Subject: Camera crawler for large sewers

We inspect municipal sewers and fit out inspection vans for our own depots and for partner contractors. For the larger pipes we need our own four-wheeled, tethered camera crawler with a camera head that can be raised and turned. We expect to build 40 a year.

It must pass through DN 600 pipe, and hold the camera within 20 mm of the pipe's axis from DN 700 to DN 1000. The operator needs to look ahead, and square at the wall all round, without turning the vehicle. We want at least 1,200 lumens, from lamps that a crew can renew at the van.

It should drive at 0.2 m/s or more, pull 150 m of tether, turn on the spot on concrete and clear 40 mm of debris. Two people carry it, so 45 kg at most. It goes down on a winch hook through 800 mm round openings and must land on its wheels. The lifting points must take four times its weight. If it sticks, we haul it back with up to 2 kN. The head will take knocks of 200 N from above.

Expect sewage, grit and flooding to 4 m, IP68, and a rinse after every job. Crews gas-test and ventilate first, so explosion protection isn't needed.

Our reel has a 10 mm tether with power, earth, an RS-485 pair and a video pair. It supplies 120 V DC, and the crawler may draw 385 W. The stop button is on the surface.

This is an upper-middle product: a stuck crawler costs us more than a dearer part, but price still counts. The maker has the usual machine shop, sheet-metal and welding work, and suppliers for castings, forgings, mouldings, printed parts, gears, springs, rubber, heat treatment, coatings and electronics.

---

**1. What the pipe fixes**

I assume 40 kg, or 392 N. On 220 mm tyres at 276 mm track, the treads touch a round pipe about 160 mm from the middle. They then ride about 43 mm above the invert in DN 600, 36 mm in DN 700 and 24 mm in DN 1000. To centre the camera, its axis must therefore stand about 314 to 476 mm above the tyres' contact plane. The axle barrels have a radius of 60 mm on axles at 110 mm, which leaves 50 mm underneath.

Turning on the spot is the hardest drive case. It can't ask more than what makes both tyres of a side slip. With friction of 0.8 on dry concrete, that is 0.8 × 196 N × 0.11 m = 17 N m a side.

**2. Skid steering with one motor a side**

Steered wheels would add a moving sealed joint at each wheel, so the sides are driven at different speeds instead. A motor with gearhead and encoder is 142 mm long. Two of them end to end across the machine need 284 mm, and the box is 184 mm wide inside. They lie lengthwise and drive the rear axles through 20:40 bevel gears. A second pair would not fit ahead of them, so chains drive the front axles.

Each motor gives 14 N m at 43 rpm. The axle is rated at 18 N m and limited to 24, which asks 12 N m of the motor before losses. Speed is 21.5 rpm × π × 0.22 m = 0.25 m/s. If the front wheel takes all 24 N m, the chain pulls 24 / 0.0243 m = 990 N; an 05B chain breaks at 4.4 kN. A needle bearing beside each pinion supports it against the sideways tooth force, which spares the gearhead; the thrust along the shaft stays with the gearhead.

The chains are 2 mm longer than their centres ask, so that they close slack. An acetal shoe presses each upper run down and has 13 mm of travel left for wear.

**3. A heavy, pressurised body**

Grip is friction times weight, so the body is cast brass, low between the wheels. Aluminium has a third of the density and would give away pull. At 40 a year a sand-casting pattern pays; milling this hollow shape from solid would turn most of the block to chips. Walls are 4 mm, with thicker rings where axles and end caps are bolted on.

The body is charged with air to 0.5 bar, equal to 5 m of water, so a leak blows outwards. A relief valve opens at 0.7 bar. At that pressure the cover sees 0.07 N/mm² × 31,200 mm² inside its seal = 2.2 kN, or 170 N on each of thirteen M5 screws.

**4. Axles that come out whole**

Each stub axle, with two 6004 bearings and two pressure-type lip seals, sits in a bolted-in housing. The lips run on a hardened 420 sleeve, because grit would cut the softer 316 axle. Sleeve and seals are changed from the wheel side. With the whole weight on one wheel, sliding sideways at a friction of 0.8, the keyed wheel seat sees (392 N × 16 mm + 314 N × 110 mm) / 323 mm³ = 126 MPa in bending; 316 yields near 205. Fatigue at the keyway's end, a notch that is bent once a turn, still has to be worked out.

**5. Raising the head without tilting it**

A single arm would tilt the camera by 49° over the travel. Two pairs of 212 mm links form a parallelogram and keep it level. A self-locking actuator with 50 mm stroke lies across the diagonal and lifts the camera axis from 315 to 467 mm.

The worst lever is at the bottom, 4.2:1. About 10 kg of head and a 200 N knock ask (98 + 200) × 4.2 = 1.25 kN of a 1.5 kN actuator. Fully down, the lower links lie on acetal rests. Links, cheeks and side plates are ground from 6 to 5.6 mm, because their thicknesses add up across the lift.

**6. Camera axes behind glass**

An exposed turning camera needs a running seal on each axis. I put both axes behind a glass dome in dry nitrogen, which needs none. The dome ends 1 mm behind a crown of eight teeth that takes the knocks.

The price is view. The lens axis pans 60° each way and rolls through 340°. At 45° of pan the lens stands 13 mm ahead of the pan axis and the slot floors 10 mm, so the wall comes in square only through a slot, near the picture's rim.

The turning parts weigh some 0.3 kg and their centre of mass lies within 20 mm of the roll axis, which asks 0.06 N m. Roll is rated at 1.5 N m and pan at 0.18. Roll runs in two 6902 bearings, pan in two 686.

**7. Light**

Four 600 lm MR16 LED bulbs give 2,400 lm. The bezel's front is also the cross guard, which covers about 30% of the bulb's face, and the glass takes some 8%, so 2,400 × 0.7 × 0.92 = 1,550 lm get out. Three bulbs would leave 1,160, and four halogen bulbs of 350 lm only 900, for 80 W instead of 32. This bulb is a standard type and changes by unscrewing the bezel. Three spring-steel straps protect the lamps from above.

**8. Hauling and lowering**

A rope bridle runs from two lugs on the cover's rails to a ring. A wire stocking joins the ring to the tether, so the connector carries no pull. At 1 kN each, the lug eye sees 1000 / (2 × 5.7 × 6) = 15 MPa. The winch hook uses the same ring, so the load bypasses the lift. The eyes lie behind and above the centre of mass: the crawler hangs about 42° nose down and its front tyres land first.

**9. Power and leads**

Two converters make 48 V for the drives and 12 V for the lamps. Full load is 2.75 A × 120 V = 330 W. Three M12 sockets on the cover have different codings, so no lead fits the wrong one. Head leads hang in free loops for the lift. Inside, a guard and a closed tunnel keep the floor leads out of chains and gears.

**Making**

- Body: sand cast round one core, then milled and bored.
- Caps, housings, hubs, rims and lamps: turned aluminium.
- Cover, rails, drive frame and head plates: milled aluminium.
- Links, cheeks, side plates and lugs: laser-cut 304, with pivots reamed.
- Chain shoes, guide and guard: milled acetal.
- Lead tunnel: printed PA12, since its closed, bent shape can't be milled in one piece.
- Small gears: hobbed.
- Bought: motors, actuator, bevel gears, chains, bearings, seals, converters, slip ring, camera, dome, tyres and connectors.

**Assembly and service**

1. Fit valves, lead tunnel, floor leads and chain guard.
2. Bolt in the four axle cartridges.
3. Lower the drive frame and slide it back into mesh; dowel and screw it.
4. Fit the tensioner, close the chains slack, and set the shoes.
5. Fit the end caps.
6. Build boards, converters and rails onto the cover; plug in and close.
7. Pin on links, actuator and the finished head.
8. Fit bridle and wheels, charge both rooms and test under water.

Chains are oiled through a plug on the nose.

**Check against the brief**

- DN 600: met; the guards' top is about 522 mm above the invert, and they reach 58 + 164 = 222 mm from the pipe's axis, against 300.
- Camera centring: met; about 1 mm high in DN 700 and 9 mm low in DN 1000, against 20.
- Square view of the wall: missed in part; only through the slots, near the picture's rim. Before release the pan axis must move forward and swing 90° each way, so that the lens looks out ahead of the crown, and a light must turn with it, since the lamps shine only forward. The head grows longer, and its taller dome needs a new guard that takes the knocks, with bars slim enough to see past. Axis, dome, light and guard have to be worked out together; the model doesn't have them yet.
- Light: met by calculation, 1,550 lm past guard and glass against 1,200. The bulbs' fit in the lamp's 47 mm throat, the light that gets past glass and guard, their heat in the closed lamp and their running on the dimmer have to be tested.
- Speed: met, 0.25 m/s against 0.2.
- Turning: met by calculation, 17 N m against 18 rated and 24 at peak.
- 150 m of tether: to be tested. At 0.1 kg/m and friction of 0.6 it drags 88 N against 235 N of grip, but bends add to it.
- Debris: met, 50 mm against 40.
- Mass: about 40 kg estimated against 45, above my first budget of 35; to be weighed.
- 800 mm opening: hanging, it covers about 640 × 336 mm, a diagonal of 723; to be tried.
- Landing on its wheels: to be tried; at 42° the front tyres hang only about 10 mm below the tip of the pointed boss on the nose. The angle has to be worked out again from the measured centre of mass, and the boss shortened if it would touch first.
- Lifting: lugs are rated at 2 × 800 N, four times 400 N, which leaves only 2% for a mass not yet weighed. The rating must rise to 2 × 883 N, for 45 kg; to be proof-loaded, as is the 2 kN haul. Whether the reel's tether carries that haul has to be asked of the buyer.
- 200 N knock: the lift holds it; straps and the dome's new guard to be tested.
- IP68 at 4 m: to be tested.
- Supply: 330 W against 385 by calculation, which rests on the converters' efficiency; to be measured.
- Tether's wires: met; the connector's six pins and earth take the power, RS-485 and video pairs and the earth.
- Stop: the surface button is to cut the 120 V, so that the wheels run down and the lift locks itself; to be tested.
- Price: not costed.

Weak spots: anodised aluminium on brass can corrode, so joints are closed with barrier paste and the rinse matters. There is no clutch, so the crawler should reverse under power while the reel pulls; otherwise a brake resistor burns what the motors generate.

design.py (build123d, millimetres) builds the pieces and their assembly, and ends with product, the parts list, where each made piece names the folder of its shop programs. Its other words: bodies: what moves as one, the first standing still; joins: how the copies of a body hold; joints: a tree, each at 0 in the pose drawn; stops: copies that meet at the end of a range; loops: pins that close a linkage; couples: gears, screws, belts and cables; rolls: how it runs on the floor; cables: drawn only; order: each copy with the way it comes from, and how far; show: about six seconds of the product at work; along: threaded on before the wire is fixed; yearly: how many are made in a year; spec: the ratings, loads, sizes and flows of such a product; drives: what moves each axis; tools: tool points with their payload. Part 1 of 4:

FILE: design.py
"""Four-wheeled sewer inspection crawler with a lifting pan-and-roll camera head. The front is -y, its own left is +x."""
import math

from build123d import *


# ---- shop standards
EDGE, LEAD, SEAL_LEAD = 0.4, 0.6, 1.2  # broken edge, lead-in of a fit, lead-in under a seal
SLIP, SNUG, K6, K5, PLAY = 0.04, 0.02, 0.01, 0.005, 0.1  # off a spigot; off a keyed seat or the seat of a bush; onto a large and a small bearing seat; end float
PITCH = {1.6: 0.35, 2.5: 0.45, 3: 0.5, 4: 0.7, 5: 0.8, 6: 1, 8: 1.25, 10: 1, 12: 1.5, 20: 1.5}  # M10, M12 and M20 are fine threads
CLEAR = {1.6: 1.8, 2.5: 2.9, 3: 3.4, 4: 4.5, 5: 5.5, 6: 6.6, 8: 9}
CAP_HEAD = {1.6: (3, 1.5), 2.5: (4.5, 2), 3: (5.5, 2.5), 4: (7, 3), 5: (8.5, 4), 6: (10, 5), 8: (13, 6)}  # ISO 4762: head, key
SINK = {4: 9.2, 5: 11.4, 6: 13.6}  # countersinks for ISO 10642
COUNTERBORE_D, COUNTERBORE_DEEP, M5_DEEP = 10, 5.5, 9.5  # for M5 cap screws; their blind threads
RELIEF, CORE_UNDER = 4.15, 1.6  # run-out of the 1.5 mm threads; their core under the major diameter
CORD, SEAL_GROOVE, FACE_GROOVE, SEAL_AT = 2, (2.65, 1.55), (2.7, 1.5), 3  # O-rings; their grooves, wide and deep, and how far up a spigot
SHAFT_CLIP = {14: (13.4, 1, 3.5, 2.1), 15: (14.3, 1, 3.6, 2.2), 17: (16.2, 1, 3.8, 2.3)}  # DIN 471: groove, thickness, lug, back
BORE_CLIP = {28: (29.4, 1.2, 4.8, 2.9), 42: (44.5, 1.75, 5.9, 4.1)}  # DIN 472
CLIP_SLOT = 1.1
DOWEL_FLOAT = 1  # of two dowels one stands in a slot, so much longer than wide, that points at the other
KEY_W, KEY_DEEP, KEY_HUB, KEY_SHORT, KEY_LONG = 5, 3, 2.3, 14, 20  # DIN 6885
PLATE_STOCK, PLATE_T = 6, 5.6  # plate as rolled, for the lugs; ground on both faces, for links, cheeks and side plates, whose thicknesses add up across the lift

# ---- wheels
TYRE_D, TYRE_W, TRACK, WHEELBASE = 220, 60, 276, 347
AXLE_Z = TYRE_D / 2
TREAD_SLOTS, TREAD_DEEP, TREAD_RIB = 56, 3.5, 10
BEAD_D, RIM_W, RIM_D = 100, 45, 122  # 4 inch rim for a 2.50-4 tyre
RIM_FLANGE, RIM_WALL, RIM_DISC, VALVE_HOLE, VALVE_AT = 3, 3, 4, 10, 11
HUB_D, HUB_FROM = 78, 91.5
HUB_BELL, HUB_PILOT, HUB_END, HUB_PCD, HUB_WASHER = 70, 30, 146, 56, (24, 4)

# ---- stub axles; stations are measured from the middle plane
AXLE_BEARING, AXLE_SEAL = (20, 42, 12), (25, 35, 7)  # 6004; DIN 3760
AXLE_FROM, AXLE_TO, AXLE_TAP = 3.5, 145.5, 17
SPROCKET_SEAT, SPROCKET_AT, SPROCKET_L = 15, 6.3, 16
GEAR_SEAT, GEAR_AT, GEAR_L = 17, 42, 16
COLLAR_D, COLLAR_FROM, COLLAR_TO = 25, 73, 88
WHEEL_SEAT, WHEEL_AT = 16, 119
WEAR_FLANGE, WEAR_LEAD, WEAR_FILLET, WEAR_SEAL_AT, WEAR_PROUD = (34, 2.5), (22.5, 2.2), 0.8, 107, 0.5  # hard sleeve under the lips; the hub clamps it on the outer bearing
KEYS = [(SPROCKET_SEAT, SPROCKET_AT + SPROCKET_L / 2, KEY_SHORT), (GEAR_SEAT, GEAR_AT + GEAR_L / 2, KEY_SHORT), (WHEEL_SEAT, (WHEEL_AT + AXLE_TO) / 2, KEY_LONG)]
FLANGE_D, FLANGE_T, FLANGE_PCD = 106, 9, 92
AXLE_BORE, SPIGOT_L, NECK_D, HOUSING_FROM, HOUSING_TO, SEAL_STOP = 76, 12, 52, 55, 118, (32, 2)

# ---- wheel drive
MOTOR_X, MOTOR_D, MOTOR_FACE, MOTOR_PCD, MOTOR_BOSS, MOTOR_SHAFT = 30, 45, WHEELBASE - 58, 35, 25, 10
MOTOR_GEAR, MOTOR_CAN, MOTOR_ENCODER, MOTOR_BOSS_H, MOTOR_OUT = 62, 70, 10, 2, 32
BEVEL_M, BEVEL_FACE, PINION_TEETH, WHEEL_TEETH, PINION_MOUNT, CROSS_PIN_AT = 1.5, 10, 20, 40, 55, 51
NEEDLES, NEEDLE_SEAT, CROSS_PIN_L, PUNCH_HOLE = (20, 26, 12), 25.96, 18, 5
CROSS_PIN_WALL, CROSS_PIN_TAPER, CROSS_PIN_SLOT = 0.8, 0.75, 0.48  # ISO 8752 spring pin, 4.4 or more when free: it grips hub and shaft, its slot in the line of the load
CHAIN_PITCH, CHAIN_ROLLER, CHAIN_INNER, CHAIN_PLATE, CHAIN_H, CHAIN_W, CHAIN_LINKS = 8, 5, 3, 0.85, 7.1, 8.6, 106  # ISO 606 05B-1
SPROCKET_TEETH, SPROCKET_T, SPROCKET_HUB = 19, 2.8, 28
SPROCKET_R = CHAIN_PITCH / 2 / math.sin(math.pi / SPROCKET_TEETH)
FRAME_L, FRAME_WEB, FRAME_HALF, FRAME_LOW, FRAME_SEAT, FRAME_TOP = 71, 22, 56, 27, 27, 39
EAR_HALF, EAR_L, EAR_X, EAR_SCREW, EAR_DOWEL, DOWEL_D = 77, 29, 70, (6.5, 23.5), (15,), 4
NOTCH_HALF, NOTCH_Z, FRAME_R, MOTOR_POCKET = 15, 17, 5.5, 45.4
FRAME_Y = MOTOR_FACE + FRAME_WEB - FRAME_L

# ---- chain take-up; heights are measured from the axles
# The chains are 2 longer than their centres ask, so that they close slack. A shoe presses each upper run down ahead of the guide's nose: 13 more of dip take up 8, a whole pitch.
SHOE_Y, SHOE_DIP, SHOE_R, SHOE_L, SHOE_H, SHOE_IN = 130, 11, 20, 26, 14, 1
POST_IN, POST_OUT, POST_TOP, POST_TAP, PULL_X, HEEL_X = 14, 32, 2, 16, 19, 28  # a cap screw sets the shoe, and a set screw under its heel locks it
SHOE_PIN, SHOE_PIN_Y, SHOE_PIN_DEEP, BASE_T, BASE_SCREW = (5, 45), 8, 13, 9, 7.5
GUIDE_Y, GUIDE_FRONT, GUIDE_REAR, GUIDE_W, GUIDE_WEB, GUIDE_FLANGE, GUIDE_STRIP = 175, 162, 305, 24, 14, 14, 3
GUIDE_CHIN, GUIDE_GRIP, GUIDE_SCREWS, GUIDE_TAP, GUIDE_R = -4, 28, (8, -11), 14, 3
RUN_UNDER, RUN_OVER = SPROCKET_R - CHAIN_H / 2 - PLAY, SPROCKET_R + CHAIN_H / 2 + PLAY  # faces that touch a straight run from inside and outside the loop
SHIELD_Y, SHIELD_L, SHIELD_W, SHIELD_T, SHIELD_SCREW, SHIELD_BEVEL = 221, 154, 50, 5.5, 52, 2  # guard between the lower runs and the leads on the floor
SLIPPER_Y, SLIPPER_L, SLIPPER_W, SLIPPER_R, SLIPPER_SCREW, SLIPPER_GRIP, SLIPPER_GAP = 218, 44, 26, 80, 17, 10, 1
DUCT_W, DUCT_H, DUCT_R = 18, 12, 4  # the cover's wires cross over the chains inside the slipper

# ---- closed tunnel that takes the tether's leads from the rear cap round sprockets and bevel gears; heights are measured from the axles
TUNNEL_HALF, TUNNEL_R, TUNNEL_TOP, TUNNEL_WALL, TUNNEL_GAP, TUNNEL_BACK, TUNNEL_TAPER = 38, 30.5, 22, 1.5, 0.5, 44, 32
TUNNEL_EAR, CLIP_X, CLIP_Y = 2, 42, (288, 240)  # the leads are clipped at its mouth, and the supply lead again before its loop
CLIP_W, CLIP_T, CLIP_REACH, SUPPLY_D, EARTH_D = 10, 1.2, 8, 5, 3

# ---- body; z is measured from the axles
BARREL_R, BARREL_HALF, NOSE_D, NOSE_Y, SPINDLE_R, NECK_R = 60, 81, 92, 63, 58.5, 49
BOX_HALF, BOX_FRONT, BOX_TOP = 96, 99, 52
BOX_STEP, BOX_REAR, BOX_NARROW, BOX_FLOOR, BOX_R = 284, 316, 77, 56, 9
WALL, RING_T, LEDGE, LEDGE_T, BOSS_D, BOSS_H, DRAFT, MOUTH_R = 4, 15, 16, 7, 14, 15, 1.5, 8
LUG_W, LUG_T, LUG_STEP = 15, 16, 3  # seats of the drive frame
PAD, PAD_TOP, SHIELD_SEAT, FLOOR_TAP, EARTH_BOSS, EARTH_TAP = (28, 14), -42, -34, 8.5, (-50, 125), 7  # seats on the floor
BLEND = 3  # cast corners
END_BORE, END_PCD, END_SCREWS = 62, 76, (30, 150, 270)
VALVE_X, VALVE_Y, VALVE_Z, VALVE_TILT, VALVE_PAD, VALVE_DEEP = 81, 94, 41, 25, 18, 26  # relief valve on the left, fill valve on the right
OILER_Y, OILER_Z, OILER_L = -31, 55, 8  # plug on the nose, over the front sprockets
CAP_T, CAP_R, CAP_FLAT = 14, 5, 41
BRACKET_W, BRACKET_L, BRACKET_T, BRACKET_SCREW, BRACKET_TAP = 42, 24, 8, 10, 10
BOSS_DROP, POINT_D, POINT_L, POINT_CONE, POINT_TIP = 7, 20, 62, 26, 5
POINT_STUD, TOMMY_D, TOMMY_AT = 14, 4, 10
GUARD_ID, GUARD_H, GUARD_WINDOW, SOCKET_M = 84, 30, 32, 20  # connector guard on the rear cap: 28 of room round the plug's sleeve, and a window at each screw, for gloved fingers

# ---- cover and what hangs under it
COVER_T, SEAL_LAND = 8, 4
RAIL_SCREWS = [(90, y) for y in (128, 178, 228, 278)]
BAR_SCREWS = [(x, 105) for x in (-36, 36)]
REAR_SCREWS = [(x, 310) for x in (-40, 0, 40)]
COVER_SCREWS = [(s * x, y) for s in (1, -1) for x, y in RAIL_SCREWS] + BAR_SCREWS + REAR_SCREWS
COVER_DOWELS, DOWEL_OUT, DOWEL_DEEP = [(s * 90, 203) for s in (1, -1)], 5, 7  # through the cover, into rail and body
PANEL_M, COVER_SOCKETS = 12, [(-34, 228), (34, 228), (34, 250)]  # lamps, camera, actuator
BRICK, BRICK_HOLES, BRICK_X, BRICK_Y = (36.8, 57.9, 12.7), (26.2, 47.2), 34, 176  # quarter brick
RESISTOR, RESISTOR_EAR, RESISTOR_SCREW = (21, 16, 4.8), 6, (21, 127)  # TO-247
COVER_M3_DEEP = 5.2
EARTH_SCREW, CAP_EARTH_SCREW, EARTH_LUG_T, EARTH_LUG_L, EARTH_LUG_UP = (-28, 120), (14, -14), 1, 12, 1.8
TRAY_T, TRAY_R, TRAY_L, TRAY_H, TRAY_LIP, TRAY_X, TRAY_Y, TRAY_SCREW = 2, 2, 114, 96, 30, 78, 181, (25, 50)
TRAY_NOTCH = (76, 10)  # round the converter; the screws stand clear of the board's plugs
BOARD, BOARD_T, BOARD_HOLES, BOARD_DROP, STANDOFF_H, STANDOFF_D = (112, 80), 1.6, (102, 70), 54, 8, 4.2
TRAY_SCREWS = [(s * (TRAY_X - TRAY_SCREW[0]), TRAY_Y + e * TRAY_SCREW[1]) for s in (1, -1) for e in (1, -1)]
BRICK_SCREWS = [(s * BRICK_X + a * BRICK_HOLES[0] / 2, BRICK_Y + b * BRICK_HOLES[1] / 2) for s in (1, -1) for a in (1, -1) for b in (1, -1)]
SLIPPER_SCREWS = [(0, SLIPPER_Y + e * SLIPPER_SCREW) for e in (1, -1)]
COVER_M3_SCREWS = [*BRICK_SCREWS, *TRAY_SCREWS, *SLIPPER_SCREWS, EARTH_SCREW, RESISTOR_SCREW]
SLIPPER_H = BOX_TOP - RUN_OVER - SLIPPER_GAP
COVER_Z = AXLE_Z + BOX_TOP
DECK_Z = COVER_Z + COVER_T

# ---- rails and lift
RAIL_IN, RAIL_OUT, RAIL_T, RAIL_FRONT, RAIL_REAR, RAIL_NOSE = 61, 99, 12, 90, 310, 3
BAR_FRONT, BAR_W = 94, 22
CHEEK_SCREWS, CHEEK_DOWELS, CHEEK_DOWEL_L, TOW_SCREWS = (248, 266, 296), (257, 286), 12, (165, 214)
KEEPERS, KEEPER_HEAD = [(90, y) for y in (153, 253)], (8, 4.4)  # outside the seal; hold the rails on the cover, so that it lifts off with lift and head
TOW_EYE, TOW_R, TOW_HOLE = (180, 204), 9, 6.6
HANG = 42  # the lugs' eyes lie behind and above the centre of mass: on its bridle, head down, the crawler hangs so far nose down and lands on its front tyres
LINK_L, LINK_W, LINK_RISE, TIE_AT, TIE_D, TIE_TAP = 212, 24, 9, 55, 14, 14
LINK_SLOT, PLATE_WINDOW, PLATE_WINDOW_AT = (72, 192, 10), (34, 26, 6), (84, 261)  # save weight
PIVOT_A, PIVOT_STEP, PIVOT_R = (292, 194), (50, 36), 13  # ahead of the cover's rear screws
REST_Y, REST_L, REST_T = 140, 20, 14  # the lower links lie on two rests when the head is down
PIN_D, PIN_END, BUSH, BUSH_FLANGE, LINK_PLAY = 14, 3, (14, 16, 6), (22, 1), 0.3
ACTUATOR_SHUT, STROKE, ACTUATOR_D, ROD_D, EYE_D, EYE_W, EYE_BUSH_L = 170, 50, 36, 18, 24, 16, 40
PLATE_X = RAIL_IN - PLATE_T  # inner face of cheeks and side plates
LINK_X = PLATE_X - LINK_PLAY - BUSH_FLANGE[1] - PLATE_T  # inner face of the links
SPACER_D, SPACER_BORE, SPACER_L = 20, BUSH[1] - 2 * SLIP, LINK_X - EYE_W / 2 - LINK_PLAY  # pressed on the ends of the eye's bush
PIVOT_B = (PIVOT_A[0] + PIVOT_STEP[0], PIVOT_A[1] + PIVOT_STEP[1])
LINK_WAY = Vector(0, -math.cos(math.radians(LINK_RISE)), math.sin(math.radians(LINK_RISE)))
PIVOT_C, PIVOT_D = [(y + LINK_L * LINK_WAY.Y, z + LINK_L * LINK_WAY.Z) for y, z in (PIVOT_A, PIVOT_B)]
STEP_L = math.hypot(*PIVOT_STEP)
LINK_LOWEST = math.acos((LINK_L**2 + STEP_L**2 - ACTUATOR_SHUT**2) / (2 * LINK_L * STEP_L)) - math.atan2(*PIVOT_STEP[::-1])  # radians, with the actuator shut

# ---- camera head
CAMERA_Z, CAMERA_Y = 330, -48  # axis; joint between crown and housing
CROWN_D, CROWN_BORE, CROWN_H, CROWN_RIM, CROWN_FLAT, CROWN_TEETH = 156, 84, 30, 11, 120, 8
CROWN_SLOT, CROWN_FLOOR, CROWN_PCD, CROWN_POCKET, CROWN_SEAT, JACK_PCD, CROWN_MOUTH = 16, 14, 127, 18, 11, 126, 4
DOME_R, DOME_H, DOME_WALL, DOME_FLANGE, DOME_T, DOME_SEAL = 47, 29, 3, 114, 4, 109  # the glass stays behind the crown's teeth
DOME_GASKET, DOME_GASKET_FITTED = (96, 113, 1.5), 1.2  # the crown presses the glass through rubber
SHELL_FLANGE, SHELL_D, SHELL_L, SHELL_BORE, SHELL_DEEP, SHELL_PCD = 11, 116, 97, 102, 83, 106
TAIL_D, TAIL_BORE, TAIL_END, PLUG_L, PLUG_T, PLUG_HOLLOW, PLUG_SCREW, PLUG_TAP = 94, 84, 204, 20, 6, (58, 14), 7, 9.5
TAIL_MOUTH, TAIL_MOUTH_L, TAIL_RAMP = 85.6, 11, 2  # the cap's seal passes the screw holes without touching them
HEAD_VALVE_R = 21  # the head has its own fill and relief valve, in its cap
HEAD_BOARD_D, HEAD_BOARD_HOLE, HEAD_BOARD_PCD, PILLAR_H = 80, 10, 68, 10
CARRIER_Y = CAMERA_Y + SHELL_L
CARRIER_T, CARRIER_R, CARRIER_WEB, CARRIER_LOW, CARRIER_FILLET, CRADLE_Y, CRADLE_T = 16, 60, 112, 78, 6, 104, 12
SIDE_SCREWS, SIDE_EDGE, SIDE_TAP = (56, 71), 8, 12  # below the camera's axis
SPLITTER, SPLITTER_Z, SPLITTER_SCREW = (66, 22, 18), 65, 28  # lamp distributor

# ---- roll and pan
PAN_Y, PAN_UP, PAN_RANGE = -52, 30, 60  # the pan axis lies inside the dome; over the whole range the lens's axis clears the crown, and the rim of its field takes in the wall square on, through the slots
GEAR_M, BACKLASH, ROLL_PINION_TEETH, ROLL_TEETH, PAN_PINION_TEETH, PAN_TEETH = 0.8, 0.06, 17, 58, 25, 31
ROLL_CENTRES, PAN_CENTRES = GEAR_M * (ROLL_PINION_TEETH + ROLL_TEETH) / 2, GEAR_M * (PAN_PINION_TEETH + PAN_TEETH) / 2
ROLL_BEARING, PAN_BEARING = (15, 28, 7), (6, 13, 5)  # 6902, 686
ROLL_Y, ROLL_GEAR_T, ROLL_STEP, ROLL_STEP_D, ROLL_END, ROLL_BORE, ROLL_PILOT = 19, 6, 17, 18.5, 34, 8, (12, 3)
DISC_T, DISC_PCD, DISC_HUB, DISC_L, DISC_LIP, RING_PCD = 4, 93, 36, 30, 24, 30
DISC_Y = CAMERA_Y + SHELL_DEEP - DISC_T
ROLL_MOTOR_D, ROLL_MOTOR_L, ROLL_MOTOR_PCD, ROLL_MOTOR_BOSS, ROLL_MOTOR_SHAFT = 22, 66, 17, 12, 4
PAN_MOTOR, PAN_MOTOR_SCREWS, PAN_MOTOR_SHAFT, PAN_MOTOR_WALL = (12, 10, 32), 9, 3, 1.3
PINION_T, PINION_HUB, PINION_L, ROLL_GAP = 5, 11, 10.5, 1  # the fork swings past the roll pinion's face
FORK_IN, FORK_OUT, FORK_H, FORK_BASE, FORK_R, FORK_SCREWS, FORK_WINDOW = 15.5, 21.5, 24, 6, 5.5, (18, 6), (15.5, 61, 15, 3.5)
FORK_L = ROLL_Y - PAN_Y
DRUM_D, DRUM_W, DRUM_FLAT, LENS_D, LENS_L, LENS_SEAT, LENS_DEEP, LENS_SCREW = 32, 30, 12, 19, 16, 9.5, 19.5, 7.5
LENS_BACK = DRUM_FLAT - LENS_SEAT
TRUNNION_FROM, TRUNNION_HEAD, TRUNNION_BORE, DRUM_BORE, DRUM_PRESS, PAN_GEAR_T, PAN_GAP = 9, 8, 3, 5, 0.03, 3, 0.5
STOP_R, STOP_ANGLE, STOP_PIN, STOP_SLOT = 11, 135, (2.5, 10), (3, 4)  # a pin in the fork ends the pan in a groove of the drum
MAGNET, HALL, HALL_HOLE, MAGNET_R, PAN_HALL_R, PAN_HALL_ANGLE, ROLL_HALL_R, ROLL_HALL_OUT = (4, 6), (4, 8), 4.1, 19, 11, 45, 21, 2.3  # home switches: straight ahead, and upright

# ---- lamps; stations are measured from the bezel's front
LAMP_Y, LAMP_ARC, LAMP_ANGLES, LAMP_D, LAMP_L = -45, 120, (-63, -21, 21, 63), 68, 195
BEZEL_D, BEZEL_L, BEZEL_MOUTH, BEZEL_LIP, BEZEL_FRONT = 72, 62, 62, 54, 7.5
BEZEL_SEAM_AT, BEZEL_SEAM = 18, (0.9, 0.5)
WINDOW_D, WINDOW_T, CROSS_T, CROSS_SPOKE, CROSS_HUB, CROSS_R, CROSS_SUNK = 60, 5, 3.5, 4.5, 17, 3, 5  # the cross guard is the bezel's own front
BEZEL_M, BEZEL_THREAD, CAP_M, CAP_THREAD, LAMP_PITCH = 66, (25, 39), 60, (126, 138), 1.5
LAMP_NOSE_D, GASKET, GASKET_FITTED = 63.8, (47, 2), 1.6  # the bezel seats on the body's nose; the glass floats on its gasket
LAMP_SEAT, LAMP_BORE, LAMP_THROAT, LAMP_SEAL_AT, LAMP_END_T = 62, 54, (47, 20), 114, 6
BULB_D, BULB_RIM, BULB_L = 50, 2, 38  # MR16
LAMP_NOSE = BEZEL_FRONT
BULB_AT = LAMP_NOSE + WINDOW_T + GASKET_FITTED
LAMP_SHOULDER = CARRIER_Y - LAMP_Y
LAMP_CAP_AT = LAMP_SHOULDER + CARRIER_T
STRAP_W, STRAP_T, STRAP_R, STRAP_ANGLES, STRAP_KNEE, STRAP_END, STRAP_RAMP, STRAP_DROP, STRAP_BEND = 28, 4, 160, (-42, 0, 42), 8, 168, 62, 22, 16
STRAP_NOSE_R = 11
CARRIER_ARM, CRADLE_ARM, ARM_TAP = 16, 14, 14  # the straps lie on three arms of each plate
ARM_Y = (CARRIER_Y + CARRIER_T / 2, CRADLE_Y + CRADLE_T / 2)

# ---- bridle, by which the crawler is hauled and lowered
ROPE_D, ROPE_RISE, ROPE_EYE, FERRULE = 3, 18, (32, 29), (8, 30)  # an eye is so long and wide
ROPE_SPREAD, RING_WIRE, RING_BORE = 15, 8, 50
TETHER_D, GRIP_L, GRIP_MESH, GRIP_COLLAR, GRIP_EYE, GRIP_WIRE, GRIP_OFFSET, GRIP_AHEAD = 10, 220, 1.2, (16, 20), 11, 4, 20, 35

X, Y, Z = Vector(1, 0, 0), Vector(0, 1, 0), Vector(0, 0, 1)
BASE = (Align.CENTER, Align.CENTER, Align.MIN)
HANGING = (Align.CENTER, Align.CENTER, Align.MAX)


# ================================================================ helpers
def at(origin, z=Z, x=None):
    """A place, by its origin and where its z and x axes point."""
    return Location(Plane(origin, x_dir=x, z_dir=z))


def polar(r, degrees):
    return r * math.cos(math.radians(degrees)), r * math.sin(math.radians(degrees))


def bolt_circle(d, count, start=0):
    return [polar(d / 2, start + k * 360 / count) for k in range(count)]


def from_top(r, degrees):
    return polar(r, 90 - degrees)


def corners(width, height):
    return [(a * width / 2, b * height / 2) for a, b in ((1, 1), (-1, 1), (-1, -1), (1, -1))]


def rounded_face(points):
    """The face within (x, y) corners; a third number is a chamfer, or a radius if it is negative."""
    spots, path = [Vector(p[0], p[1]) for p in points], []
    for k, (point, here) in enumerate(zip(points, spots)):
        size = point[2] if len(point) > 2 else 0
        back, on = (spots[k - 1] - here).normalized(), (spots[(k + 1) % len(spots)] - here).normalized()
        half = math.radians(back.get_angle(on)) / 2
        leg = size if size >= 0 else -size / math.tan(half)
        crest = here + (back + on).normalized() * size * (1 - 1 / math.sin(half)) if size < 0 else None
        path.append((here + back * leg, crest, here + on * leg))
    edges = []
    for (start, crest, end), following in zip(path, path[1:] + path[:1]):
        if crest is not None:
            edges.append(Edge.make_three_point_arc(start, crest, end))
        elif start != end:
            edges.append(Edge.make_line(start, end))
        if (following[0] - end).length > 1e-6:
            edges.append(Edge.make_line(end, following[0]))
    face = Face(Wire(edges))
    return face if face.normal_at().Z > 0 else -face


def half_section(points):
    """The sketch to revolve about z, from (diameter, z) corners, with chamfers and radii as above."""
    return Plane.XZ * rounded_face([(p[0] / 2, *p[1:]) for p in points])


def groove(d, start, width, floor):
    """The corners of a groove in diameter d; a negative width runs toward -z."""
    return [(d, start), (floor, start), (floor, start + width), (d, start + width)]


def seal_groove(d, start):
    return groove(d, start, SEAL_GROOVE[0], round(d) - 2 * SEAL_GROOVE[1])


class TappedHole(BasePartObject):
    """A blind thread down -z, with the tap drill's run-out and point."""

    def __init__(self, d, depth):
        core, drilled = d - PITCH[d], depth + 1.7 * PITCH[d]
        section = half_section([(0, 0), (d, 0), (d, -depth), (core, -depth), (core, -drilled), (0, -drilled - 0.3 * core)])
        super().__init__(Solid.revolve(section, 360, Axis.Z), mode=Mode.SUBTRACT)


class Drilled(BasePartObject):
    """A hole down -z to a depth."""

    def __init__(self, d, depth):
        super().__init__(Solid.make_cylinder(d / 2, depth, Plane.XY.offset(-depth)), mode=Mode.SUBTRACT)


class DowelHole(BasePartObject):
    """A blind hole down -z, with the drill's point."""

    def __init__(self, d, depth):
        super().__init__(Solid.revolve(half_section([(0, 0), (d, 0), (d, -depth), (0, -depth - 0.3 * d)]), 360, Axis.Z), mode=Mode.SUBTRACT)


def dowel_slot():
    """Lies along x."""
    with BuildSketch() as sketch:
        SlotCenterToCenter(DOWEL_FLOAT, DOWEL_D + SLIP)
    return sketch.face()


def flank_angle(radius, teeth, module):
    """Half the angle of a 20 degree involute tooth at a radius, without backlash."""
    involute = lambda a: math.tan(a) - a
    base = module * teeth / 2 * math.cos(math.radians(20))
    return math.pi / 2 / teeth + involute(math.radians(20)) - involute(math.acos(min(base / radius, 1)))


def tooth_gaps(teeth):
    """What the hob takes from a spur gear; a tooth stands on +x."""
    pitch = GEAR_M * teeth / 2
    radii = [pitch + GEAR_M * h for h in (-1.25, -0.6, 0, 0.6, 1.2)]
    half = [math.degrees(math.pi / teeth - flank_angle(r, teeth, GEAR_M) + BACKLASH / 2 / pitch) for r in radii]
    one, other = [[polar(r, 180 / teeth + side * a) for r, a in zip(radii, half)] for side in (-1, 1)]
    gap = Face(Wire([Edge.make_spline([Vector(p) for p in one]), Edge.make_line(one[-1], other[-1]), Edge.make_spline([Vector(p) for p in other[::-1]]), Edge.make_line(other[0], one[0])]))
    return [gap.rotate(Axis.Z, k * 360 / teeth) for k in range(teeth)]


# ================================================================ body
def mouth(grow=0.0):
    """The service opening in plan, grown all round."""
    wide, narrow = BOX_HALF - LEDGE + grow, BOX_NARROW - LEDGE + grow
    front, step, rear = BOX_FRONT + LEDGE - grow, BOX_STEP - LEDGE + 3 + grow, BOX_REAR - LEDGE + grow
    out, back = -(MOUTH_R + grow), -(MOUTH_R - grow)
    side = [(wide, front, out), (wide, step, out), (narrow, step, back), (narrow, rear, out)]
    return rounded_face(side + [(-x, y, r) for x, y, r in side[::-1]])


def box_plan(grow):
    wide, narrow, r = BOX_HALF + grow, BOX_NARROW + grow, -(BOX_R + grow)
    side = [(wide, BOX_FRONT - grow, r), (wide, BOX_STEP + grow, r), (narrow, BOX_STEP + grow, grow - 5), (narrow, BOX_REAR + grow, r)]
    return rounded_face(side + [(-x, y, r) for x, y, r in side[::-1]])


def spindle(inset, ends):
    """Half the section of the lengthwise barrel about y: the nose with the neck, and the tail."""
    with BuildSketch() as sketch:
        for middle, way, behind in ((0, -1, BOX_FRONT + 2 * WALL), (WHEELBASE, 1, 0)):
            with BuildLine():
                crest, rim = (SPINDLE_R - inset, middle), (NOSE_D / 2 - inset, middle + way * NOSE_Y)
                TangentArc(crest, rim, tangent=(0, way))
                last = (NECK_R - inset, behind) if behind else crest
                if behind:
                    TangentArc(crest, last, tangent=(0, 1))
                tip = [(rim[0] - 0.3 * ends, rim[1] + way * ends)] if ends else []
                Polyline(rim, *tip, (0, rim[1] + way * ends), (0, last[1]), last)
            make_face()
    return sketch.sketch


def body_outside(stock=0.0):
    """The casting's outside; stock adds the machining allowance, with its draft."""
    slope = math.tan(math.radians(DRAFT))
    with BuildPart() as outside:
        with BuildSketch(Plane.YZ):
            with Locations((0, 0), (WHEELBASE, 0)):
                Circle(BARREL_R)
        extrude(amount=BARREL_HALF + 2 * stock, both=True)  # axle barrels
        revolve(spindle(0, 2 * stock), Axis.Y)
        fillet(outside.edges().filter_by(GeomType.BSPLINE), BLEND)
        if stock:
            roof = [corners(2 * (BARREL_HALF + stock + slope * h), WHEELBASE + 2 * (NOSE_Y + stock + slope * h)) for h in (0, BARREL_R + 1, 0)]
            loft([Pos(0, WHEELBASE / 2, z) * rounded_face(p) for p, z in zip(roof, (-BARREL_R - 1, 0, BARREL_R + 1))], ruled=True, mode=Mode.INTERSECT)
        with BuildPart():  # motor and electronics box, drafted both ways from the axles' plane
            loft([Pos(0, 0, z) * box_plan(slope * (BOX_TOP - abs(z))) for z in (-BOX_FLOOR, 0, BOX_TOP + stock)], ruled=True)
            fillet(edges().group_by(Axis.Z)[0], WALL + 1)
        top, low = [(VALVE_Y + way * VALVE_PAD / 2 * math.sin(math.radians(VALVE_TILT)), VALVE_Z + way * VALVE_PAD / 2 * math.cos(math.radians(VALVE_TILT))) for way in (1.1, -1.1)]
        ribs = [(-BOX_FLOOR / 2, BOX_FRONT, 1), (0, low[0] - 1, 0), (low[1], low[0], 1), (top[1], top[0], 1.5)]
        for s in (1, -1):  # pads of the valves
            loft([Pos(s * VALVE_X, 0, z) * rounded_face([(a * (VALVE_PAD / 2 + 1 - lean), b) for a, b in ((-1, y), (1, y), (1, BOX_FRONT + 3), (-1, BOX_FRONT + 3))]) for z, y, lean in ribs], ruled=True)
    return outside.part


def body_room(stock=0.0):
    """What the sand core leaves hollow, short of its prints; stock leaves metal on the seats."""
    with BuildPart() as room:
        with BuildSketch(Plane.YZ):
            with Locations((0, 0), (WHEELBASE, 0)):
                Circle(BARREL_R - WALL)
        extrude(amount=BARREL_HALF - RING_T, both=True)
        fillet(room.edges().filter_by(GeomType.CIRCLE), BLEND)
        revolve(spindle(WALL, 0), Axis.Y)
        with Locations(*END_FACES):
            Cylinder(NOSE_D / 2, 2 * RING_T, mode=Mode.SUBTRACT)  # rings for the caps' screws
        with BuildPart():
            extrude(Pos(0, 0, WALL - BOX_FLOOR) * box_plan(-WALL), BOX_FLOOR - WALL + BOX_TOP - LEDGE_T)
            fillet(edges().group_by(Axis.Z)[0] + edges().group_by(Axis.Z)[-1], BLEND)
            with Locations(*[(s * BARREL_HALF, WHEELBASE) for s in (1, -1)]):
                Cylinder(BARREL_R - 2, 2 * RING_T, rotation=(0, 90, 0), mode=Mode.SUBTRACT)  # rings of the rear axles
        with Locations(*[(x, y, BOX_TOP - 1) for x, y in COVER_SCREWS + COVER_DOWELS]):
            Drilled(BOSS_D, BOSS_H - 1)  # bosses of the cover's screws and dowels
        for s in (1, -1):  # seats of the drive frame, on shelves across the corners of the box
            with BuildSketch(Plane.XY.offset(FRAME_SEAT - LUG_T)):
                with Locations((s * EAR_X, FRAME_Y + EAR_L / 2)):
                    RectangleRounded(LUG_W, EAR_L, 4)
            extrude(amount=LUG_T + stock, mode=Mode.SUBTRACT)
            shelf = [(EAR_X, FRAME_Y, 0), (BOX_HALF, FRAME_Y, 0), (BOX_HALF, BOX_STEP, 0), (EAR_X - LUG_W / 2, BOX_STEP, -LUG_W / 2), (EAR_X - LUG_W / 2, FRAME_Y + EAR_L / 2, 0)]
            extrude(Pos(0, 0, FRAME_SEAT - LUG_T) * rounded_face([(s * x, y, r) for x, y, r in shelf]), LUG_T - LUG_STEP, mode=Mode.SUBTRACT)
        with Locations(*[valve * Pos(0, 0, -WALL) for valve in VALVES]):
            Drilled(VALVE_PAD, RING_T - 2)  # bosses of the valves
        with Locations(OILER * Pos(0, 0, 2)):
            Drilled(VALVE_PAD, OILER_L + 2)
        with BuildSketch(Plane.XY.offset(PAD_TOP + stock)):  # seats of the tensioner, the earth lugs, the tunnel and the clips
            with Locations((0, SHOE_Y)):
                SlotOverall(*PAD)
            with Locations(EARTH_BOSS, *CLIP_HOLES):
                Circle(BOSS_D / 2 - 1)
        extrude(amount=-BOX_FLOOR, mode=Mode.SUBTRACT)
        with Locations(*[(x, y, SHIELD_SEAT + stock) for x, y in SHIELD_HOLES]):
            Drilled(BOSS_D - 2, BOX_FLOOR)  # seats of the chain guard
    return room.part


END_FACES = [at((0, -NOSE_Y, 0), -Y, X), at((0, WHEELBASE + NOSE_Y, 0), Y, -X)]
AXLE_FACES = [at((s * BARREL_HALF, y, 0), X * s, Z) for y in (0, WHEELBASE) for s in (1, -1)]
END_HOLES = [polar(END_PCD / 2, a) for a in END_SCREWS]
FLANGE_HOLES = bolt_circle(FLANGE_PCD, 4, 45)
VALVES = [at((s * VALVE_X, VALVE_Y, VALVE_Z), (0, *polar(1, 180 - VALVE_TILT)), X) for s in (1, -1)]
OILER = at((0, OILER_Y, OILER_Z))
BASE_HOLES = [(s * BASE_SCREW, SHOE_Y) for s in (1, -1)]
SHIELD_HOLES = [(0, SHIELD_Y + e * SHIELD_SCREW) for e in (1, -1)]
CLIP_HOLES = [(CLIP_X, CLIP_Y[0]), (-CLIP_X, CLIP_Y[0]), (CLIP_X, CLIP_Y[1])]
EAR_SCREWS, EAR_DOWELS = [[(s * EAR_X, FRAME_Y + y) for s in (1, -1) for y in backs] for backs in (EAR_SCREW, EAR_DOWEL)]


def make_body():
    with BuildPart() as body:
        add(body_outside())
        add(body_room(), mode=Mode.SUBTRACT)
        extrude(Pos(0, 0, BOX_TOP - BOSS_H) * mouth(), BOSS_H, mode=Mode.SUBTRACT)
        extrude(Pos(0, 0, BOX_TOP - FACE_GROOVE[1]) * (mouth(SEAL_LAND + FACE_GROOVE[0] / 2) - mouth(SEAL_LAND - FACE_GROOVE[0] / 2)), FACE_GROOVE[1], mode=Mode.SUBTRACT)
        for faces, bore, holes in ((AXLE_FACES, AXLE_BORE, FLANGE_HOLES), (END_FACES, END_BORE, END_HOLES)):
            with Locations(*faces):
                CounterSinkHole(bore / 2, bore / 2 + SEAL_LEAD, RING_T + 1, 90)
                with Locations(*holes):
                    TappedHole(5, M5_DEEP + 1)
        with Locations(*[(x, y, BOX_TOP) for x, y in COVER_SCREWS]):
            TappedHole(5, M5_DEEP + 1)
        with Locations(*[(x, y, FRAME_SEAT) for x, y in EAR_SCREWS]):
            Drilled(6, LUG_T)
        with Locations(*[(x, y, FRAME_SEAT) for x, y in EAR_DOWELS]):
            Drilled(DOWEL_D, LUG_T)
        with Locations(*[(x, y, BOX_TOP) for x, y in COVER_DOWELS]):
            DowelHole(DOWEL_D + PLAY, DOWEL_DEEP)
        for d, places, z, depth in ((5, BASE_HOLES, PAD_TOP, FLOOR_TAP), (4, SHIELD_HOLES, SHIELD_SEAT, FLOOR_TAP), (4, CLIP_HOLES, PAD_TOP, FLOOR_TAP), (3, [EARTH_BOSS], PAD_TOP, EARTH_TAP)):
            with Locations(*[(x, y, z) for x, y in places]):
                TappedHole(d, depth)
        with Locations(*VALVES):
            Drilled(10, VALVE_DEEP)  # M10 x 1, taper plug thread
        with Locations(OILER * Pos(0, 0, 2)):
            Drilled(10, OILER_L + 3)
    return body.part


def end_spigot():
    d = END_BORE - SLIP
    return [(d, -SPIGOT_L, LEAD), *seal_groove(d, SEAL_AT - SPIGOT_L), (d, 0)]


def nose_cap_profile():
    return [(0, -SPIGOT_L), *end_spigot(), (NOSE_D, 0, EDGE), (NOSE_D, CAP_T, -CAP_R), (0, CAP_T)]


BRACKET_HOLES = [(s * BRACKET_SCREW, CAP_T / 2) for s in (1, -1)]


def make_nose_cap():
    with BuildPart() as cap:
        revolve(half_section(nose_cap_profile()), Axis.Z)
        with Locations((0, CAP_FLAT, 0)):
            Box(NOSE_D, NOSE_D, 3 * CAP_T, align=(Align.CENTER, Align.MIN, Align.CENTER), mode=Mode.SUBTRACT)  # seat of the bracket
        with Locations(*[(x, y, CAP_T) for x, y in END_HOLES]):
            CounterBoreHole(CLEAR[5] / 2, COUNTERBORE_D / 2, COUNTERBORE_DEEP, CAP_T)
        with Locations((0, -BOSS_DROP, CAP_T)):
            TappedHole(12, POINT_STUD + 3)
        with Locations(*[at((x, CAP_FLAT, z), Y) for x, z in BRACKET_HOLES]):
            TappedHole(4, BRACKET_TAP)
    return cap.part


def bracket_outline():
    return rounded_face([(-BRACKET_W / 2, 0, -1), (BRACKET_W / 2, 0, -1), (BRACKET_W / 2, BRACKET_L, -1), (-BRACKET_W / 2, BRACKET_L, -1)])


def make_front_bracket():
    with BuildPart() as bracket:
        extrude(bracket_outline(), BRACKET_T)
        with Locations(*[(x, y, BRACKET_T) for x, y in BRACKET_HOLES]):
            CounterSinkHole(CLEAR[4] / 2, SINK[4] / 2, BRACKET_T, 90)
    return bracket.part


def pointed_boss_profile():
    return [(0, -POINT_STUD), (12, -POINT_STUD, 1.1), *groove(12, -3, 3, 9.8)[:3], (POINT_D, 0, EDGE), (POINT_D, POINT_L - POINT_CONE, -20), (POINT_TIP, POINT_L, -1.5), (0, POINT_L)]


def make_pointed_boss():
    with BuildPart() as boss:
        revolve(half_section(pointed_boss_profile()), Axis.Z)
        with Locations(at((POINT_D / 2, 0, TOMMY_AT), X)):
            Drilled(TOMMY_D, POINT_D)  # for a tommy bar
    return boss.part


def rear_cap_profile():
    top = CAP_T + GUARD_H
    return [(SOCKET_M, -SPIGOT_L), *end_spigot(), (NOSE_D, 0, EDGE), (NOSE_D, top, 1), (GUARD_ID, top, 1), (GUARD_ID, CAP_T, -1), (SOCKET_M, CAP_T)]


CAP_EARTH = at((*CAP_EARTH_SCREW, -SPIGOT_L), -Z, -X)


def make_rear_cap():
    with BuildPart() as cap:
        revolve(half_section(rear_cap_profile()), Axis.Z)
        with BuildSketch(Plane.XY.offset(CAP_T)):
            with PolarLocations(NOSE_D / 2, len(END_SCREWS), END_SCREWS[0]):
                Rectangle(NOSE_D / 2, GUARD_WINDOW)
        extrude(amount=GUARD_H, mode=Mode.SUBTRACT)
        with Locations(*[(x, y, CAP_T) for x, y in END_HOLES]):
            CounterBoreHole(CLEAR[5] / 2, COUNTERBORE_D / 2, COUNTERBORE_DEEP, CAP_T)
        with Locations(CAP_EARTH):
            TappedHole(3, COVER_M3_DEEP)
    return cap.part


# ================================================================ axles and wheels
INNER_BEARING, OUTER_BEARING = COLLAR_FROM - AXLE_BEARING[2], COLLAR_TO
WEAR_FROM = OUTER_BEARING + AXLE_BEARING[2]
SEALS_FROM = WEAR_FROM + SEAL_STOP[1]
SEALS_TO = SEALS_FROM + 2 * AXLE_SEAL[2]  # two seals back to back, with grease between: one faces the water, one the air charge; both go in from the wheel's side


def axle_housing_profile():
    spigot, bore, (slot, clip, _, _) = AXLE_BORE - SLIP, AXLE_BEARING[1], BORE_CLIP[AXLE_BEARING[1]]
    inside, face, shoulder = BARREL_HALF - SPIGOT_L, BARREL_HALF + FLANGE_T, OUTER_BEARING + AXLE_BEARING[2]
    return [(bore, HOUSING_FROM, LEAD), (NECK_D, HOUSING_FROM, LEAD), (NECK_D, inside, -2), (spigot, inside, LEAD), *seal_groove(spigot, inside + SEAL_AT), (spigot, BARREL_HALF),
            (FLANGE_D, BARREL_HALF, EDGE), (FLANGE_D, face, 1), (NECK_D, face, -2), (NECK_D, HOUSING_TO, 1), (AXLE_SEAL[1], HOUSING_TO, SEAL_LEAD), (AXLE_SEAL[1], SEALS_FROM),
            (SEAL_STOP[0], SEALS_FROM), (SEAL_STOP[0], shoulder), (bore, shoulder), *groove(bore, INNER_BEARING - PLAY, -clip - PLAY, slot)]


def make_axle_housing():
    with BuildPart() as housing:
        revolve(half_section(axle_housing_profile()), Axis.Z)
        with Locations(*[(x, y, BARREL_HALF + FLANGE_T) for x, y in FLANGE_HOLES]):
            CounterBoreHole(CLEAR[5] / 2, COUNTERBORE_D / 2, COUNTERBORE_DEEP, FLANGE_T)
    return housing.part


def stub_axle_profile(stock=0.0):
    """stock: left on each side of the bearing seats for grinding."""
    sprocket, gear, wheel, seat = SPROCKET_SEAT - SNUG, GEAR_SEAT - SNUG, WHEEL_SEAT - SNUG, AXLE_BEARING[0] + K6 + 2 * stock
    first, second, sleeve, step = SPROCKET_AT + SPROCKET_L + PLAY, GEAR_AT + GEAR_L, AXLE_BEARING[0] - SLIP, WHEEL_AT - WEAR_PROUD
    return [(0, AXLE_FROM), (sprocket, AXLE_FROM, EDGE), *groove(sprocket, SPROCKET_AT - CLIP_SLOT, CLIP_SLOT, SHAFT_CLIP[SPROCKET_SEAT][0]), (sprocket, first), (gear, first, 0.3),
            *groove(gear, GEAR_AT - CLIP_SLOT, CLIP_SLOT, SHAFT_CLIP[GEAR_SEAT][0]), (gear, second), (seat, second, LEAD), (seat, COLLAR_FROM), (COLLAR_D, COLLAR_FROM, EDGE),
            (COLLAR_D, COLLAR_TO, EDGE), (seat, COLLAR_TO), (seat, WEAR_FROM - 1), (sleeve, WEAR_FROM), *seal_groove(sleeve, WEAR_SEAL_AT), (sleeve, step, 0.8), (wheel, step), (wheel, AXLE_TO, LEAD), (0, AXLE_TO)]


def make_stub_axle():
    with BuildPart() as axle:
        revolve(half_section(stub_axle_profile()), Axis.Z)
        for d, middle, length in KEYS:
            with BuildSketch(Plane((d / 2 - KEY_DEEP, 0, middle), x_dir=Z, z_dir=X)):
                SlotOverall(length, KEY_W)
            extrude(amount=KEY_DEEP, mode=Mode.SUBTRACT)
        with Locations((0, 0, AXLE_TO)):
            TappedHole(6, AXLE_TAP)
    return axle.part


def wear_sleeve_profile(stock=0.0):
    """stock: left on each side of the bore and the lips' track for grinding. The flange closes the housing's mouth against grit."""
    bore, track, (flange, thick), (tip, ramp) = AXLE_BEARING[0] - 2 * stock, AXLE_SEAL[0] + 2 * stock, WEAR_FLANGE, WEAR_LEAD
    crest = WEAR_FROM + ramp * (track - tip) / (AXLE_SEAL[0] - tip)
    return [(bore, WEAR_FROM, EDGE + stock), (tip, WEAR_FROM), (track, crest), (track, WHEEL_AT - thick, stock - WEAR_FILLET), (flange, WHEEL_AT - thick, EDGE), (flange, WHEEL_AT, EDGE), (bore, WHEEL_AT, EDGE + stock)]


def make_wear_sleeve():
    with BuildPart() as sleeve:
        revolve(half_section(wear_sleeve_profile()), Axis.Z)
    return sleeve.part


HUB_FACE = TRACK / 2 - RIM_DISC
HUB_HOLES = bolt_circle(HUB_PCD, 4, 45)


def wheel_hub_profile():
    pilot = HUB_PILOT - 2 * SLIP
    return [(HUB_BELL, HUB_FROM, EDGE), (HUB_D, HUB_FROM, 1), (HUB_D, HUB_FACE, 1), (pilot, HUB_FACE), (pilot, HUB_END, LEAD), (WHEEL_SEAT, HUB_END, EDGE), (WHEEL_SEAT, WHEEL_AT, EDGE), (HUB_BELL, WHEEL_AT, -1)]


def make_wheel_hub():
    with BuildPart() as hub:
        revolve(half_section(wheel_hub_profile()), Axis.Z)
        with Locations((0, 0, WHEEL_AT)):
            Box(WHEEL_SEAT / 2 + KEY_HUB, KEY_W, HUB_END - WHEEL_AT, align=(Align.MIN, Align.CENTER, Align.MIN), mode=Mode.SUBTRACT)
        with Locations(*[(x, y, HUB_FACE) for x, y in HUB_HOLES]):
            Drilled(6, HUB_FACE - WHEEL_AT)
    return hub.part


def hub_washer_profile():
    return [(CLEAR[6], 0), (HUB_WASHER[0], 0, EDGE), (*HUB_WASHER, 1), (CLEAR[6], HUB_WASHER[1], 0.3)]


def make_hub_washer():
    with BuildPart() as washer:
        revolve(half_section(hub_washer_profile()), Axis.Z)
    return washer.part


RIM_BOLTS = bolt_circle(HUB_PCD, 4)  # keep the halves together while the wheel is off; the hub covers their heads


def rim_profile():
    inside, lip = BEAD_D - 2 * RIM_WALL, RIM_W / 2 + RIM_FLANGE
    return [(HUB_PILOT, 0, LEAD), (BEAD_D, 0, LEAD), (BEAD_D, RIM_W / 2, -1.5), (RIM_D, RIM_W / 2, 1), (RIM_D, lip, 1), (inside, lip, -2.5), (inside, RIM_DISC, -2), (HUB_PILOT, RIM_DISC, LEAD)]


def rim_half():
    with BuildPart() as rim:
        revolve(half_section(rim_profile()), Axis.Z)
        for d, places in ((CLEAR[6], HUB_HOLES), (CLEAR[5], RIM_BOLTS)):
            with Locations(*[(x, y, RIM_DISC) for x, y in places]):
                Drilled(d, RIM_DISC)
    return rim.part


def make_inner_rim():
    with BuildPart() as rim:
        add(rim_half())
        with Locations(*[(x, y, RIM_DISC) for x, y in RIM_BOLTS]):
            CounterSinkHole(CLEAR[5] / 2, SINK[5] / 2, RIM_DISC, 90)
    return rim.part


def make_outer_rim():
    with BuildPart() as rim:
        add(rim_half())
        with Locations(at((BEAD_D / 2, 0, VALVE_AT), X)):
            Drilled(VALVE_HOLE, 2 * RIM_WALL)
    return rim.part


# ================================================================ drive frame, cover and electronics
def frame_outline(ears):
    top = [(EAR_HALF, FRAME_SEAT, -1), (EAR_HALF, FRAME_TOP, -1), (NOTCH_HALF, FRAME_TOP, -2)] if ears else [(NOTCH_HALF, FRAME_SEAT, -2)]
    side = [(NOTCH_HALF, -NOTCH_Z, -FRAME_R), (NOTCH_HALF, -FRAME_LOW, -2), (FRAME_HALF, -FRAME_LOW, -FRAME_R), (FRAME_HALF, FRAME_SEAT, -FRAME_R), *top, (NOTCH_HALF, NOTCH_Z, -FRAME_R)]
    return rounded_face(side + [(-x, y, r) for x, y, r in side[::-1]])


MOTOR_AXES = [(s * MOTOR_X, 0) for s in (1, -1)]
MOTOR_HOLES = bolt_circle(MOTOR_PCD, 4, 45)
EAR_HOLES = [[at((s * EAR_X, FRAME_TOP, FRAME_L - back), Y, X) for s in (1, -1) for back in backs] for backs in (EAR_SCREW, EAR_DOWEL)]
EAR_PIN, EAR_SLOT = EAR_HOLES[1]
PUNCH_HOLES = [at((x, y, CROSS_PIN_AT - (WHEELBASE - MOTOR_FACE - FRAME_WEB)), Y * y) for x, _ in MOTOR_AXES for y in (FRAME_SEAT, -FRAME_LOW)]  # the pinions' pins go in and out here

def make_drive_frame():
    with BuildPart() as frame:
        extrude(frame_outline(False), FRAME_L - EAR_L)  # the chains run through its two notches
        extrude(Pos(0, 0, FRAME_L - EAR_L) * frame_outline(True), EAR_L)
        with Locations(*[(x, y, FRAME_L) for x, y in MOTOR_AXES]):
            CounterBoreHole((MOTOR_BOSS + SLIP) / 2, MOTOR_POCKET / 2, FRAME_L - FRAME_WEB, FRAME_L)
            with Locations(*MOTOR_HOLES):
                Drilled(CLEAR[4], FRAME_L)
        with Locations(*[at((x, y, 0), -Z) for x, y in MOTOR_AXES]):
            CounterSinkHole(NEEDLE_SEAT / 2, NEEDLE_SEAT / 2 + EDGE, NEEDLES[2], 90)
        for d, places in ((CLEAR[6], EAR_HOLES[0]), (DOWEL_D, [EAR_PIN])):
            with Locations(*places):
                Drilled(d, FRAME_TOP - FRAME_SEAT)
        extrude(EAR_SLOT * dowel_slot(), FRAME_TOP - FRAME_SEAT, dir=-Y, mode=Mode.SUBTRACT)
        with Locations(*PUNCH_HOLES):
            Drilled(PUNCH_HOLE, FRAME_LOW)
        with Locations(*[(0, z, FRAME_L) for z in GUIDE_SCREWS]):
            TappedHole(5, GUIDE_TAP)
    return frame.part


def guide_outline():
    """Seen from the side: a nose for the chains to climb, a foot on the drive frame, and a strip through the frame's notch."""
    nose = (GUIDE_FRONT, RUN_UNDER - SHOE_R + math.sqrt(SHOE_R**2 - (GUIDE_Y - GUIDE_FRONT) ** 2))
    strip, foot, relief = RUN_UNDER - GUIDE_STRIP, FRAME_Y - GUIDE_GRIP, RUN_UNDER - GUIDE_STRIP - 2 * GUIDE_R - 0.2
    with BuildSketch() as sketch:
        add(rounded_face([(GUIDE_FRONT, GUIDE_CHIN), (foot, GUIDE_CHIN, -GUIDE_R), (foot, -NOTCH_Z), (FRAME_Y, -NOTCH_Z), (FRAME_Y, relief), (FRAME_Y - GUIDE_R - 1, relief, -GUIDE_R), (FRAME_Y - GUIDE_R - 1, strip, -GUIDE_R),
                          (GUIDE_REAR, strip), (GUIDE_REAR, RUN_UNDER, 1.5), (GUIDE_Y, RUN_UNDER), nose]))
        with BuildLine():
            crest = TangentArc((GUIDE_Y, RUN_UNDER), nose, tangent=(-1, 0))
            Line(crest @ 1, crest @ 0)
        make_face()
    return sketch.face()


GUIDE_HOLES = [at((FRAME_Y, z, 0), X) for z in GUIDE_SCREWS]


def make_chain_guide():
    with BuildPart() as guide:
        extrude(guide_outline(), GUIDE_W / 2, both=True)
        with Locations(*[at((GUIDE_Y, GUIDE_FLANGE, s * GUIDE_WEB / 2), Z * s, X * s) for s in (1, -1)]):
            Box(WHEELBASE, 2 * FRAME_LOW, GUIDE_W, align=(Align.CENTER, Align.MAX, Align.MIN), mode=Mode.SUBTRACT)  # passes between the motors
        with Locations(*GUIDE_HOLES):
            Drilled(CLEAR[5], GUIDE_GRIP)
        with Locations(at((GUIDE_FRONT, GUIDE_SCREWS[0], 0), -X)):
            Drilled(COUNTERBORE_D, FRAME_Y - GUIDE_GRIP - GUIDE_FRONT)
    return guide.part


POST_H = POST_TOP - PAD_TOP
PULL_HOLES = [(s * PULL_X, 0) for s in (1, -1)]
SHOE_PIN_HOLES = corners(2 * PULL_X, 2 * SHOE_PIN_Y)


def base_outline():
    return rounded_face([(x, y, -1) for x, y in corners(2 * POST_OUT, SHOE_L)])


def make_tensioner_base():
    with BuildPart() as base:
        extrude(base_outline(), POST_H)
        with Locations((0, 0, BASE_T)):
            Box(2 * POST_IN, 2 * SHOE_L, POST_H, align=BASE, mode=Mode.SUBTRACT)  # the chains run between the posts
            with Locations(*[(x, 0) for x, _ in BASE_HOLES]):
                CounterSinkHole(CLEAR[5] / 2, SINK[5] / 2, BASE_T, 90)
        with Locations(*[(x, y, POST_H) for x, y in PULL_HOLES]):
            Drilled(5, POST_H)
        with Locations(*[at((x, y, 0), -Z) for x, y in PULL_HOLES]):
            Drilled(CLEAR[5], POST_H - POST_TAP)
        with Locations(*[(x, y, POST_H) for x, y in SHOE_PIN_HOLES]):
            DowelHole(SHOE_PIN[0], SHOE_PIN_DEEP + 1)
    return base.part


def shoe_outline():
    """Seen from the side, with the crest at the origin."""
    rise = SHOE_R - math.sqrt(SHOE_R**2 - (SHOE_L / 2) ** 2)
    with BuildSketch() as sketch:
        with BuildLine():
            Polyline((SHOE_L / 2, rise), (SHOE_L / 2, SHOE_H), (-SHOE_L / 2, SHOE_H), (-SHOE_L / 2, rise))
            ThreePointArc((-SHOE_L / 2, rise), (0, 0), (SHOE_L / 2, rise))
        make_face()
    return sketch.face()


SHOE_HOLES = [[(y, SHOE_H, x) for x, y in places] for places in ([(PULL_X, 0)], [(HEEL_X, 0)], [(PULL_X, s * SHOE_PIN_Y) for s in (1, -1)])]


def make_tensioner_shoe():
    with BuildPart() as shoe:
        extrude(Pos(0, 0, SHOE_IN) * shoe_outline(), POST_OUT - SHOE_IN, dir=Z)
        for d, places in zip((CLEAR[5], 5, SHOE_PIN[0] + PLAY), SHOE_HOLES):
            with Locations(*[at(place, Y) for place in places]):
                Drilled(d, SHOE_H)
    return shoe.part


def make_chain_guard():
    with BuildPart() as guard:
        side = [(-SHIELD_L / 2, 0), (SHIELD_L / 2, 0), (SHIELD_L / 2, SHIELD_T, SHIELD_BEVEL), (-SHIELD_L / 2, SHIELD_T, SHIELD_BEVEL)]
        extrude(Plane.YZ * rounded_face(side), SHIELD_W / 2, both=True)
        with Locations(*[(x, y - SHIELD_Y, SHIELD_T) for x, y in SHIELD_HOLES]):
            CounterSinkHole(CLEAR[4] / 2, SINK[4] / 2, SHIELD_T, 90)
    return guard.part


TUNNEL_FRONT = SHIELD_Y + SHIELD_L / 2 + 1


def tunnel_shape(inset):
    """Flat under the axle and upright behind it, with a collar in the rear cap's bore; inset gives the room inside, open at both ends."""
    r, end, ring = TUNNEL_R + inset, WHEELBASE + NOSE_Y - SPIGOT_L - TUNNEL_GAP, WHEELBASE + NOSE_Y - RING_T - TUNNEL_GAP - inset
    side = [(TUNNEL_FRONT, PAD_TOP + inset), (end, PAD_TOP + inset), (end, TUNNEL_TOP - inset), (WHEELBASE + r, TUNNEL_TOP - inset, inset - 3), (WHEELBASE + r, -r, -r), (TUNNEL_FRONT, -r)]
    back, collar = TUNNEL_BACK - inset, END_BORE / 2 - TUNNEL_GAP - inset
    front = back + (ring - TUNNEL_FRONT) * math.tan(math.radians(TUNNEL_TAPER))
    with BuildPart() as shape:
        extrude(Plane.YZ * rounded_face(side), TUNNEL_HALF - inset, both=True)
        revolve(rounded_face([(0, TUNNEL_FRONT), (front, TUNNEL_FRONT), (back, ring), (collar, ring), (collar, end), (0, end)]), Axis.Y, mode=Mode.INTERSECT)  # follows the body's tail
    return shape.part


def make_lead_tunnel():
    with BuildPart() as tunnel:
        add(tunnel_shape(0))
        with BuildSketch(Plane.XY.offset(PAD_TOP)):  # ears
            for x, y in CLIP_HOLES[:2]:
                with Locations((x * (1 - CLIP_W / 2 / CLIP_X), y + CLIP_W / 2)):
                    RectangleRounded(BOSS_D + CLIP_W, BOSS_D + CLIP_W, 3)
        extrude(amount=TUNNEL_EAR)
        add(tunnel_shape(TUNNEL_WALL), mode=Mode.SUBTRACT)
        with Locations(*[(x, y, PAD_TOP + TUNNEL_EAR) for x, y in CLIP_HOLES[:2]]):
            Drilled(CLEAR[4], TUNNEL_EAR)
    return tunnel.part


def cover_outline():
    return rounded_face([(x, y, -BOX_R) for x, y in ((-BOX_HALF, BOX_FRONT), (BOX_HALF, BOX_FRONT), (BOX_HALF, BOX_REAR), (-BOX_HALF, BOX_REAR))])


KEEPER_HOLES = [(s * x, y) for s in (1, -1) for x, y in KEEPERS]


def make_cover():
    with BuildPart() as cover:
        extrude(cover_outline(), COVER_T)
        with Locations(at((0, 0, COVER_T))):
            with Locations(*COVER_SCREWS):
                Drilled(CLEAR[5], COVER_T)
            with Locations(*COVER_SOCKETS):
                Drilled(PANEL_M, COVER_T)
            with Locations(*COVER_DOWELS):
                Drilled(DOWEL_D, COVER_T)
            with Locations(*KEEPER_HOLES):
                Drilled(4, COVER_T)
        with Locations(*[at((x, y, 0), -Z) for x, y in COVER_M3_SCREWS]):
            TappedHole(3, COVER_M3_DEEP)
    return cover.part


def slipper_outline():
    """Seen from the side: flat on the cover, with a duct for the wires, and an arc over the chains."""
    low = SLIPPER_H - SLIPPER_R + math.sqrt(SLIPPER_R**2 - (SLIPPER_L / 2) ** 2)
    with BuildSketch() as sketch:
        with BuildLine():
            Polyline((-SLIPPER_L / 2, low), (-SLIPPER_L / 2, 0), (SLIPPER_L / 2, 0), (SLIPPER_L / 2, low))
            ThreePointArc((SLIPPER_L / 2, low), (0, SLIPPER_H), (-SLIPPER_L / 2, low))
        make_face()
        RectangleRounded(DUCT_W, 2 * DUCT_H, DUCT_R, mode=Mode.SUBTRACT)
    return sketch.sketch
